Subject: Flexible vacuum hose, ISO-K100, 250 mm long

We build vacuum coating plants. The pump port and the chamber port never quite line up, and they shift when the plant is baked. We need a short flexible vacuum hose with a clamp flange at each end, 1,000 a year.

The ports are ISO-K100 to ISO 1609: rim 130 mm across and 12 mm thick, centring recess 102.2 mm across and 4.5 mm deep, sealing face Ra 0.8 micrometres or finer. We supply centring rings, O-rings and claw clamps. The claws hook into a back groove 125 mm across and 2 mm deep. They need it clear inwards to 115 mm, and 12 mm of free room behind the flange. Some ports are bolted, with a loose collar held by a ring of 3 mm wire centred 5 mm behind the sealing face.

Free length is 250 mm, give or take 2, from face to face. The hose passes through a 150 mm hole in the frame, and one fitter holds it overhead, so please stay under 2 kg. We need 90 mm of clear bore along its whole line.

The ports may move 10 mm closer or further apart, and the hose may then push or pull on them with 400 N at most, besides the force of the vacuum. Or one port tilts 15 degrees each way, 5,000 times in the hose's life. In some plants the hose is bent once to 40 degrees and left there. Both ports are anchored.

We run at 1e-7 mbar with dry, clean gas and bake at 150 °C. Helium leakage must stay below 1e-7 mbar l/s. A stuck vent valve can leave 1.3 bar above the outside pressure, whatever position the hose is in.

We know you as a shop for turned, formed and welded vacuum parts. Your lathes reach one end of a piece per chucking, and hollow stock comes only in set sizes.

## Design

## What the ports and the air ask of the hose

The ports fix both ends of the hose. What remains open is the 226 mm between the backs of the two 12 mm flanges: how it flexes, how it stays tight and how it leaves room for the claws.

Air pressure acts on the mean diameter of the flexing part, 109 mm in the layout below.

- Vacuum: π/4 × 109² × 0.101 MPa = 0.95 kN, pushing the ends together.
- Stuck vent valve: π/4 × 109² × 0.13 MPa = 1.2 kN, pushing them apart.

The anchored ports carry both. The hose's rigid ends carry only the pressure on the ring between the 100 mm bore and the mean diameter, at most 0.2 kN, besides the spring force. The harder question is whether a flexible tube under inside pressure bows out sideways, known as squirm.

## A wall that bends but does not leak

| Option | For | Against |
|---|---|---|
| Rubber hose with a wire coil | Very flexible | About 550 cm² of rubber faces the vacuum; air and water vapour pass through it, and it gives off gas at 150 °C |
| Bellows of thin rings welded at their edges | Longest stroke | 20 convolutions need about 40 circular welds, each a possible leak |
| Bellows formed from one tube | One lengthwise seam and a weld at each end | Stiffer, shorter stroke |

The stroke is only 10 mm, so the formed bellows wins. With dry, clean gas, 304 stainless is enough for every piece, and like metals weld well. Wet chlorine or fluorine compounds would pit the thin wall and call for another grade.

## Why the convolutions don't start at the flange

The claws need the space behind the flange clear down to 115 mm. The bellows is 118 mm outside, so it can't start there. A bare cuff of thin wall could bridge the gap, but a slipped claw could dent it. A solid neck goes between.

- **Neck and flange in one piece** would save a weld. But 23 mm of neck stands behind the flange, and turning it down from 130 to 107.7 mm makes at least 0.76 kg of chips at each end. Two pieces are better.
- **Neck diameter** could be as much as 115 mm. Two such necks would bring the hose above the 2 kg limit. At 107.7 mm outside and 100 mm bore it weighs 1.6 kg.

Each end then takes 35 mm to the neck's mouth and 2.5 mm of free cuff. That leaves 250 − 2 × 37.5 = 175 mm for 20 convolutions at 8.75 mm pitch.

## Wall and depth: squirm against stiffness

The convolutions are U-shaped, 100 mm inside and 118 mm outside, so 9 mm deep, in one ply of 0.25 mm. I estimate 520 N/mm for one convolution, still to be tested. Twenty in a row give 520 / 20 = 26 N/mm, or 260 N at 10 mm.

The design limit for squirm, straight and with both ends held, is 0.34 π × 520 / (20² × 8.75) = 0.16 MPa, or 1.6 bar. This includes a margin of 2.25. Stiffness goes with the cube of wall over depth, which settles both sizes:

| Change | Squirm limit | Force at 10 mm | Result |
|---|---|---|---|
| As chosen | 1.6 bar | 260 N | Fits |
| Wall 0.20 mm | 0.8 bar | 130 N | Fails at 1.3 bar |
| Wall 0.30 mm | 2.7 bar | 450 N | Pushes too hard on the ports |
| Bore cut to 90 mm, so 14 mm deep | 0.4 bar | 70 N | Fails at 1.3 bar |

All convolutions share the movement. A 10 mm stroke is 0.5 mm each. A 15 degree tilt is 0.262 × 109 / (2 × 20) = 0.71 mm each at the mean diameter, if the port swings about the middle of the hose. If it tilts about its own face, the convolutions next to it move about five times as much, which this hose isn't designed for. The customer must still say where the port pivots and how far it sits out of line; the layout can't be released before that. Neighbouring crests stand 3.75 mm apart. At 40 degrees the inside of the bend closes by 0.698 × 59 / 20 = 2.1 mm, so they don't touch.

## No stop against stretching

Tie rods would stop overstretching. Inside the rim they would stand in the claws' room. M8 rods just outside it, on a 140 mm circle, reach about 154 mm over their nuts and miss the 150 mm hole. As the ports are anchored, the hose has no rods, and the pipework must limit its travel.

## Joints without trapped gas

**Flange to neck.** The neck enters a 108 mm socket with 0.3 mm play and butts on a shoulder 7.5 mm behind the sealing face. It is TIG welded without filler from the bore. The socket stays open to the air, so it traps no gas on the vacuum side.

**Bellows to neck.** A 0.25 mm wall can't be welded across a gap. Each cuff slips 9.5 mm into a seat in the neck, up to a shoulder, and is rolled out tight. The last 3 mm of the seat widen by 0.3 mm a side, which locks the cuff. A laser then melts the shoulder over the cuff's edge. The weld lies 12 mm from the first convolution, out of the flexing wall. The neck's mouth is rounded to R1, so no edge bears on the cuff.

## Pieces and how they are made

| Piece | Count | Material | Process | What it asks of the shape |
|---|---|---|---|---|
| Flange | 2 | 304 | Turned from hollow bar in two chuckings | Sealing face and recess cut together; R0.4 in inside corners |
| Neck | 2 | 304 | Turned from thick tube in two chuckings | Outside, bore and cuff seat cut together, so that they run true |
| Bellows | 1 | 304 | Strip rolled and seam welded, hydroformed in split dies, ends rolled down into cuffs | One wall thickness, even pitch, round crests and roots |

At 2,000 flanges and 2,000 necks a year, turning needs no special tooling beyond soft jaws. The bellows is the only piece that needs its own dies. Its outside is 1.18 times its inside, within the 1.3 that our forming allows.

Nothing in the hose is bought finished. Centring rings, O-rings, claws, collars and wire rings are the customer's.

## Thick welds first

1. Wash all pieces.
2. Seat a neck in each flange and weld it from the bore. This heat never reaches the thin wall.
3. Push one end onto a cuff and the other end onto the other, up to the shoulders. Roll the cuffs out and laser weld them under argon.
4. Clean; check length, squareness and sealing faces.
5. Test with helium, with the ends held apart; then cap and bag.

## Check against the brief

| Target | Verdict |
|---|---|
| ISO-K100 rim, recess, claw groove and wire groove | Met: 130 × 12, 102.2 × 4.5, 125 × 2 mm; groove for 3 mm wire at 5 mm |
| Groove clear to 115 mm, 12 mm free behind the flange | Met: clear to the neck at 107.7 mm; 23 mm to the neck's end |
| Sealing face Ra 0.8 | To be tested on each batch |
| Length 250 ± 2 mm | 250 mm as drawn; weld shrinkage to be tested on each hose |
| Through a 150 mm hole | Met: 130 mm |
| Under 2 kg | Met: 1.6 kg |
| Bore 90 mm | Met: 100 mm at the narrowest |
| 10 mm in or out | To be tested; designed for 15 mm each way |
| At most 400 N at 10 mm | To be tested; estimates run from 260 to 365 N |
| 15 degrees, 5,000 times | To be tested; estimated life is 20,000 bends of 19 degrees each way, but only about the middle of the hose; the port's pivot is still open |
| 40 degrees once | Crests stay apart; to be tested |
| 1e-7 mbar, leak below 1e-7 mbar l/s | To be tested on each hose, against 1e-8 |
| 1.3 bar inside, straight | To be tested; design limit 1.6 bar |
| 1.3 bar inside, bent | Missed: the margin of 2.25 is not kept, and at 40 degrees the hose is expected to squirm below 1.3 bar |
| Bake at 150 °C | Met by the hose, which is all 304; the O-rings set the limit |
| 1,000 a year | To be tested in the first batches |

Weak spots I accept:

- It springs back from about 12 mm or 12 degrees. Beyond that it may keep a slight set, and a 40 degree bend sets it for good.
- The movements hold one at a time, and the hose must not be twisted.
- A dented bellows can't be mended; the hose is replaced.

## A stuck vent valve can burst a bent hose

Bent 19 degrees, the hose is expected to squirm near 1.6 bar, a margin of only 1.6 / 1.3 = 1.2. Bent 40 degrees, it is expected to squirm near 1 bar, so it would fail at 1.3 bar. The vacuum line needs a relief valve that lets out all that the stuck vent valve lets in, at no more than 1 / 2.25 = 0.44 bar above the outside pressure. The hose isn't released until the valve is chosen and its flow tested on a plant. The model doesn't have this relief valve yet.

design.py (build123d, millimetres) builds the pieces and their assembly, and ends with product, the parts list, where each made piece names the folder of its shop programs. Its other words: bodies: what moves as one, the first standing still; joins: how the copies of a body hold; joints: a tree, each at 0 in the pose drawn; holds_by: the pair that keeps a setting, or hand, or load; flexible: thin and springy; springs: their two ends; order: each copy with the way it comes from, and how far; show: about six seconds of the product at work; stands: false if it is held, hung or bolted down; mounted: what a wall, door or bench holds; set: formed after fitting; flexes: a piece that bends as the hinge; part_of: the larger machine; yearly: how many are made in a year; spec: the ratings, loads, sizes and flows of such a product; turn: leaves its place by turning.

FILE: design.py
"""Flexible stainless vacuum hose with ISO-K100 clamp flanges, 250 long."""
from build123d import *


MATERIAL = "stainless steel 304"
LENGTH = 250  # face to face
BORE = 100
CHAMFER = 0.5
EDGE = 0.2  # broken edges
CORNER_R = 0.4  # turned inside corners
FIT = 0.3  # play of the neck in its socket, for turning scatter and weld pull

# Flange: ISO 1609, ISO-K100
FLANGE_D = 130
FLANGE_T = 12
RECESS_D = 102.2  # takes the lip of an ISO100 centring ring
RECESS_DEPTH = 4.5
CLAW_GROOVE_D = 125  # takes ISO-K claws; open as far as the neck
CLAW_GROOVE_DEPTH = 2
WIRE_D = 3  # rim groove for the wire ring of an ISO-F bolt collar
WIRE_AT = 5
SHOULDER_AT = 7.5  # the neck butts here

# Neck
NECK_D = 108
NECK_L = 27.5
MOUTH_R = 1  # leads the cuff in, and keeps any edge off the thin wall
FLARE = 0.3  # the seat is undercut, so that the cuff reaches its shoulder and is locked there
FLARE_L = 3
FLARE_CORNER = 0.2

# Bellows: one ply, U-shaped convolutions, a straight cuff at each end
BELLOWS_D = 118
FOLDS = 20
PITCH = 8.75
CREST_R = 2.5
PLY = 0.25  # stiff enough not to squirm at 1.5 bar
CUFF_L = 12  # keeps the weld out of the flexing wall
SQUEEZE = 15
STRETCH = 15
BEND = 19  # degrees each way: a radius of 530, for repeated bending

SOCKET_DEPTH = FLANGE_T - SHOULDER_AT
CLAW_FLOOR = FLANGE_T - CLAW_GROOVE_DEPTH
TUBE_D = NECK_D - FIT
ROOT_R = PITCH / 2 - CREST_R + PLY
CUT_L = (FOLDS + 1) * PITCH  # the bellows as cut, with half a convolution for each cuff
BELLOWS_AT = (LENGTH - CUT_L) / 2
CUFF_END = PITCH / 2 - CUFF_L
SEAM_AT = BELLOWS_AT + CUFF_END
SEAT_D = BORE + 2 * PLY  # centres and backs the cuff
FLARE_D = SEAT_D + 2 * FLARE
SEAT_DEPTH = SHOULDER_AT + NECK_L - SEAM_AT
AXIS_Z = FLANGE_D / 2
UP = (Align.CENTER, Align.CENTER, Align.MIN)


def circles(part, *places):
    """The round edges at these (diameter, height)."""
    return [edge for edge in part.edges().filter_by(GeomType.CIRCLE)
            if any(abs(2 * edge.radius - d) + abs(edge.arc_center.Z - z) < 0.01 for d, z in places)]


def make_flange():
    """Sealing face on z = 0."""
    with BuildPart() as flange:
        Cylinder(FLANGE_D / 2, FLANGE_T, align=UP)
        Hole(BORE / 2)
        Cylinder(RECESS_D / 2, RECESS_DEPTH, align=UP, mode=Mode.SUBTRACT)
        with Locations((0, 0, FLANGE_T)):
            CounterBoreHole(NECK_D / 2, CLAW_GROOVE_D / 2, CLAW_GROOVE_DEPTH, SOCKET_DEPTH)
        with Locations((0, 0, WIRE_AT)):
            Torus(FLANGE_D / 2, WIRE_D / 2, mode=Mode.SUBTRACT)
        chamfer(circles(flange, (FLANGE_D, 0), (FLANGE_D, FLANGE_T)), CHAMFER)
        chamfer(circles(flange, (RECESS_D, 0), (BORE, RECESS_DEPTH), (CLAW_GROOVE_D, FLANGE_T), (NECK_D, CLAW_FLOOR),
                        (FLANGE_D, WIRE_AT - WIRE_D / 2), (FLANGE_D, WIRE_AT + WIRE_D / 2)), EDGE)
        fillet(circles(flange, (RECESS_D, RECESS_DEPTH), (CLAW_GROOVE_D, CLAW_FLOOR), (NECK_D, SHOULDER_AT)), CORNER_R)
    return flange.part


def make_neck():
    """Flange end on z = 0."""
    with BuildPart() as neck:
        Cylinder(TUBE_D / 2, NECK_L, align=UP)
        with Locations((0, 0, NECK_L)):
            CounterBoreHole(BORE / 2, SEAT_D / 2, SEAT_DEPTH)
        with Locations((0, 0, NECK_L - SEAT_DEPTH)):
            Cone(FLARE_D / 2, SEAT_D / 2, FLARE_L, align=UP, mode=Mode.SUBTRACT)
        chamfer(circles(neck, (TUBE_D, 0), (TUBE_D, NECK_L)), CHAMFER)
        fillet(circles(neck, (SEAT_D, NECK_L)), MOUTH_R)
        fillet(circles(neck, (FLARE_D, NECK_L - SEAT_DEPTH)), FLARE_CORNER)
    return neck.part


def make_bellows():
    """First crest on z = PITCH; the cuffs as they lie in the necks, flared."""
    with BuildSketch() as fold:
        with BuildLine():
            root = CenterArc((BORE / 2 + ROOT_R, -PITCH / 2), ROOT_R, 180, -90)
            crest = CenterArc((BELLOWS_D / 2 - CREST_R, 0), CREST_R - PLY, -90, 90)
            Line(root @ 1, crest @ 0)
            offset(amount=PLY, side=Side.RIGHT)
        make_face()
        mirror(about=Plane.XZ)
    straight = CUFF_L - FLARE_L
    with BuildPart() as bellows:
        with BuildSketch(Plane.XZ.shift_origin((0, 0, CUT_L / 2))):
            with Locations((BORE / 2, FOLDS * PITCH / 2)):
                Polygon((0, 0), (PLY, 0), (PLY, straight), (PLY + FLARE, CUFF_L), (FLARE, CUFF_L), (0, straight), align=None)
            mirror(about=Plane.XZ)
            with GridLocations(0, PITCH, 1, FOLDS):
                add(fold.sketch)
        revolve(axis=Axis.Z)
        chamfer(circles(bellows, (FLARE_D, CUFF_END), (FLARE_D, CUT_L - CUFF_END)), FLARE_CORNER / 2)
    return bellows.part


def near(depth):
    """A place on the axis, so deep behind the near sealing face."""
    return Location((0, depth, AXIS_Z), (-90, 0, 0))


def far(depth):
    """The same behind the far one."""
    return Location((0, LENGTH - depth, AXIS_Z), (90, 0, 0))


if __name__ == "__main__":
    flange, neck, bellows = make_flange(), make_neck(), make_bellows()
    assembly = Compound(children=[
        near(0) * flange,  # Flange-1
        far(0) * flange,  # Flange-2
        near(SHOULDER_AT) * neck,  # Neck-1
        far(SHOULDER_AT) * neck,  # Neck-2
        near(BELLOWS_AT) * bellows,  # Bellows-1
    ])

product = {
    "name": "Flexible stainless vacuum hose ISO-K100 x 250",
    "yearly": 1000,
    "pieces": {
        "Flange": {"folder": "flange", "material": MATERIAL, "finish": "stainless"},
        "Neck": {"folder": "neck", "material": MATERIAL, "finish": "stainless"},
        "Bellows": {"folder": "bellows", "material": MATERIAL, "finish": "stainless", "flexible": True, "set": True},
    },
    "bodies": {"fixed end": ["Flange-2", "Neck-2", "Bellows-1"], "free end": ["Flange-1", "Neck-1"]},
    "joins": [
        # TIG without filler, all round in the bore; the sockets stay open to the air
        ["Flange-1", "Neck-1", "weld"], ["Flange-2", "Neck-2", "weld"],
        # each cuff slips in to its shoulder, is rolled tight into seat and undercut, and is laser welded all round in
        # the bore, under argon: the neck backs it, the shoulder melts over its edge, and the lap stays open to the air
        ["Bellows-1", "Neck-1", "weld"], ["Bellows-1", "Neck-2", "weld"],
    ],
    # the pipework moves the free end, holds it and ends its travel; the hose has no stop against stretching
    # it curves along its length in any plane and shifts sideways
    # the ranges are its repeated movements, one at a time: it springs back from 12 mm or degrees, and beyond
    # that may keep a slight set; one fixed squeeze of 25 or bend of 50 degrees sets it for good
    "joints": [{"name": "flex", "type": "turn-slide", "on": "fixed end", "moves": "free end",
                "at": [0, LENGTH / 2, AXIS_Z], "axis": [0, 1, 0], "about": [0, 0, 1],
                "range": {"slide": [-STRETCH, SQUEEZE], "turn": [-BEND, BEND]},
                "flexes": "Bellows-1", "holds_by": "load"}],
    "springs": [{"copy": "Bellows-1", "from": ["fixed end", [0, LENGTH - BELLOWS_AT, AXIS_Z]],
                 "to": ["free end", [0, BELLOWS_AT, AXIS_Z]]}],
    # the thick welds come first, so that their heat never reaches the thin wall
    "order": [
        {"put": ["Flange-2"]},
        {"put": ["Neck-2"], "from": [0, -1, 0], "travel": 20},
        {"group": "near end", "steps": [
            {"put": ["Flange-1"]},
            {"put": ["Neck-1"], "from": [0, 1, 0], "travel": 20}]},
        {"put": ["Bellows-1"], "from": [0, -1, 0], "travel": 40},
        {"put": ["@near end"], "from": [0, -1, 0], "travel": 40},
    ],
    "show": [
        {"move": {"flex.turn": BEND}, "seconds": 1},
        {"move": {"flex.turn": -BEND}, "seconds": 1.5},
        {"move": {"flex.turn": 0}, "seconds": 1},
        {"move": {"flex.slide": SQUEEZE}, "seconds": 1},
        {"move": {"flex.slide": -STRETCH}, "seconds": 1},
        {"move": {"flex.slide": 0}, "seconds": 0.5},
    ],
    "stands": False,
    "mounted": ["Flange-2"],  # in use both flanges are clamped to ports that bear the vacuum's 950 N pull
    "part_of": "vacuum line",
    "spec": {
        "size": [FLANGE_D, LENGTH, FLANGE_D],
        "grams": 1600,
        "mates": [["Flange-1", "ISO-K100 flange", [0, 0, AXIS_Z], [0, -1, 0]],
                  ["Flange-2", "ISO-K100 flange", [0, LENGTH, AXIS_Z], [0, 1, 0]]],
        "vacuum": ["Flange-1", "Neck-1", "Bellows-1", "Neck-2", "Flange-2"],
        "mbar": 1e-8,
        "bar": 1.5,  # inside, with both ends held
        "bake_c": 200,
        "range_c": [-20, 150],
        "loads": [{"in": "Bellows-1", "bar": 1.5}],
        "flows": [{"of": "air", "bar": 1.5, "in": [0, RECESS_DEPTH, AXIS_Z],
                   "out": [0, LENGTH - RECESS_DEPTH, AXIS_Z], "bore": 95}],
    },
}
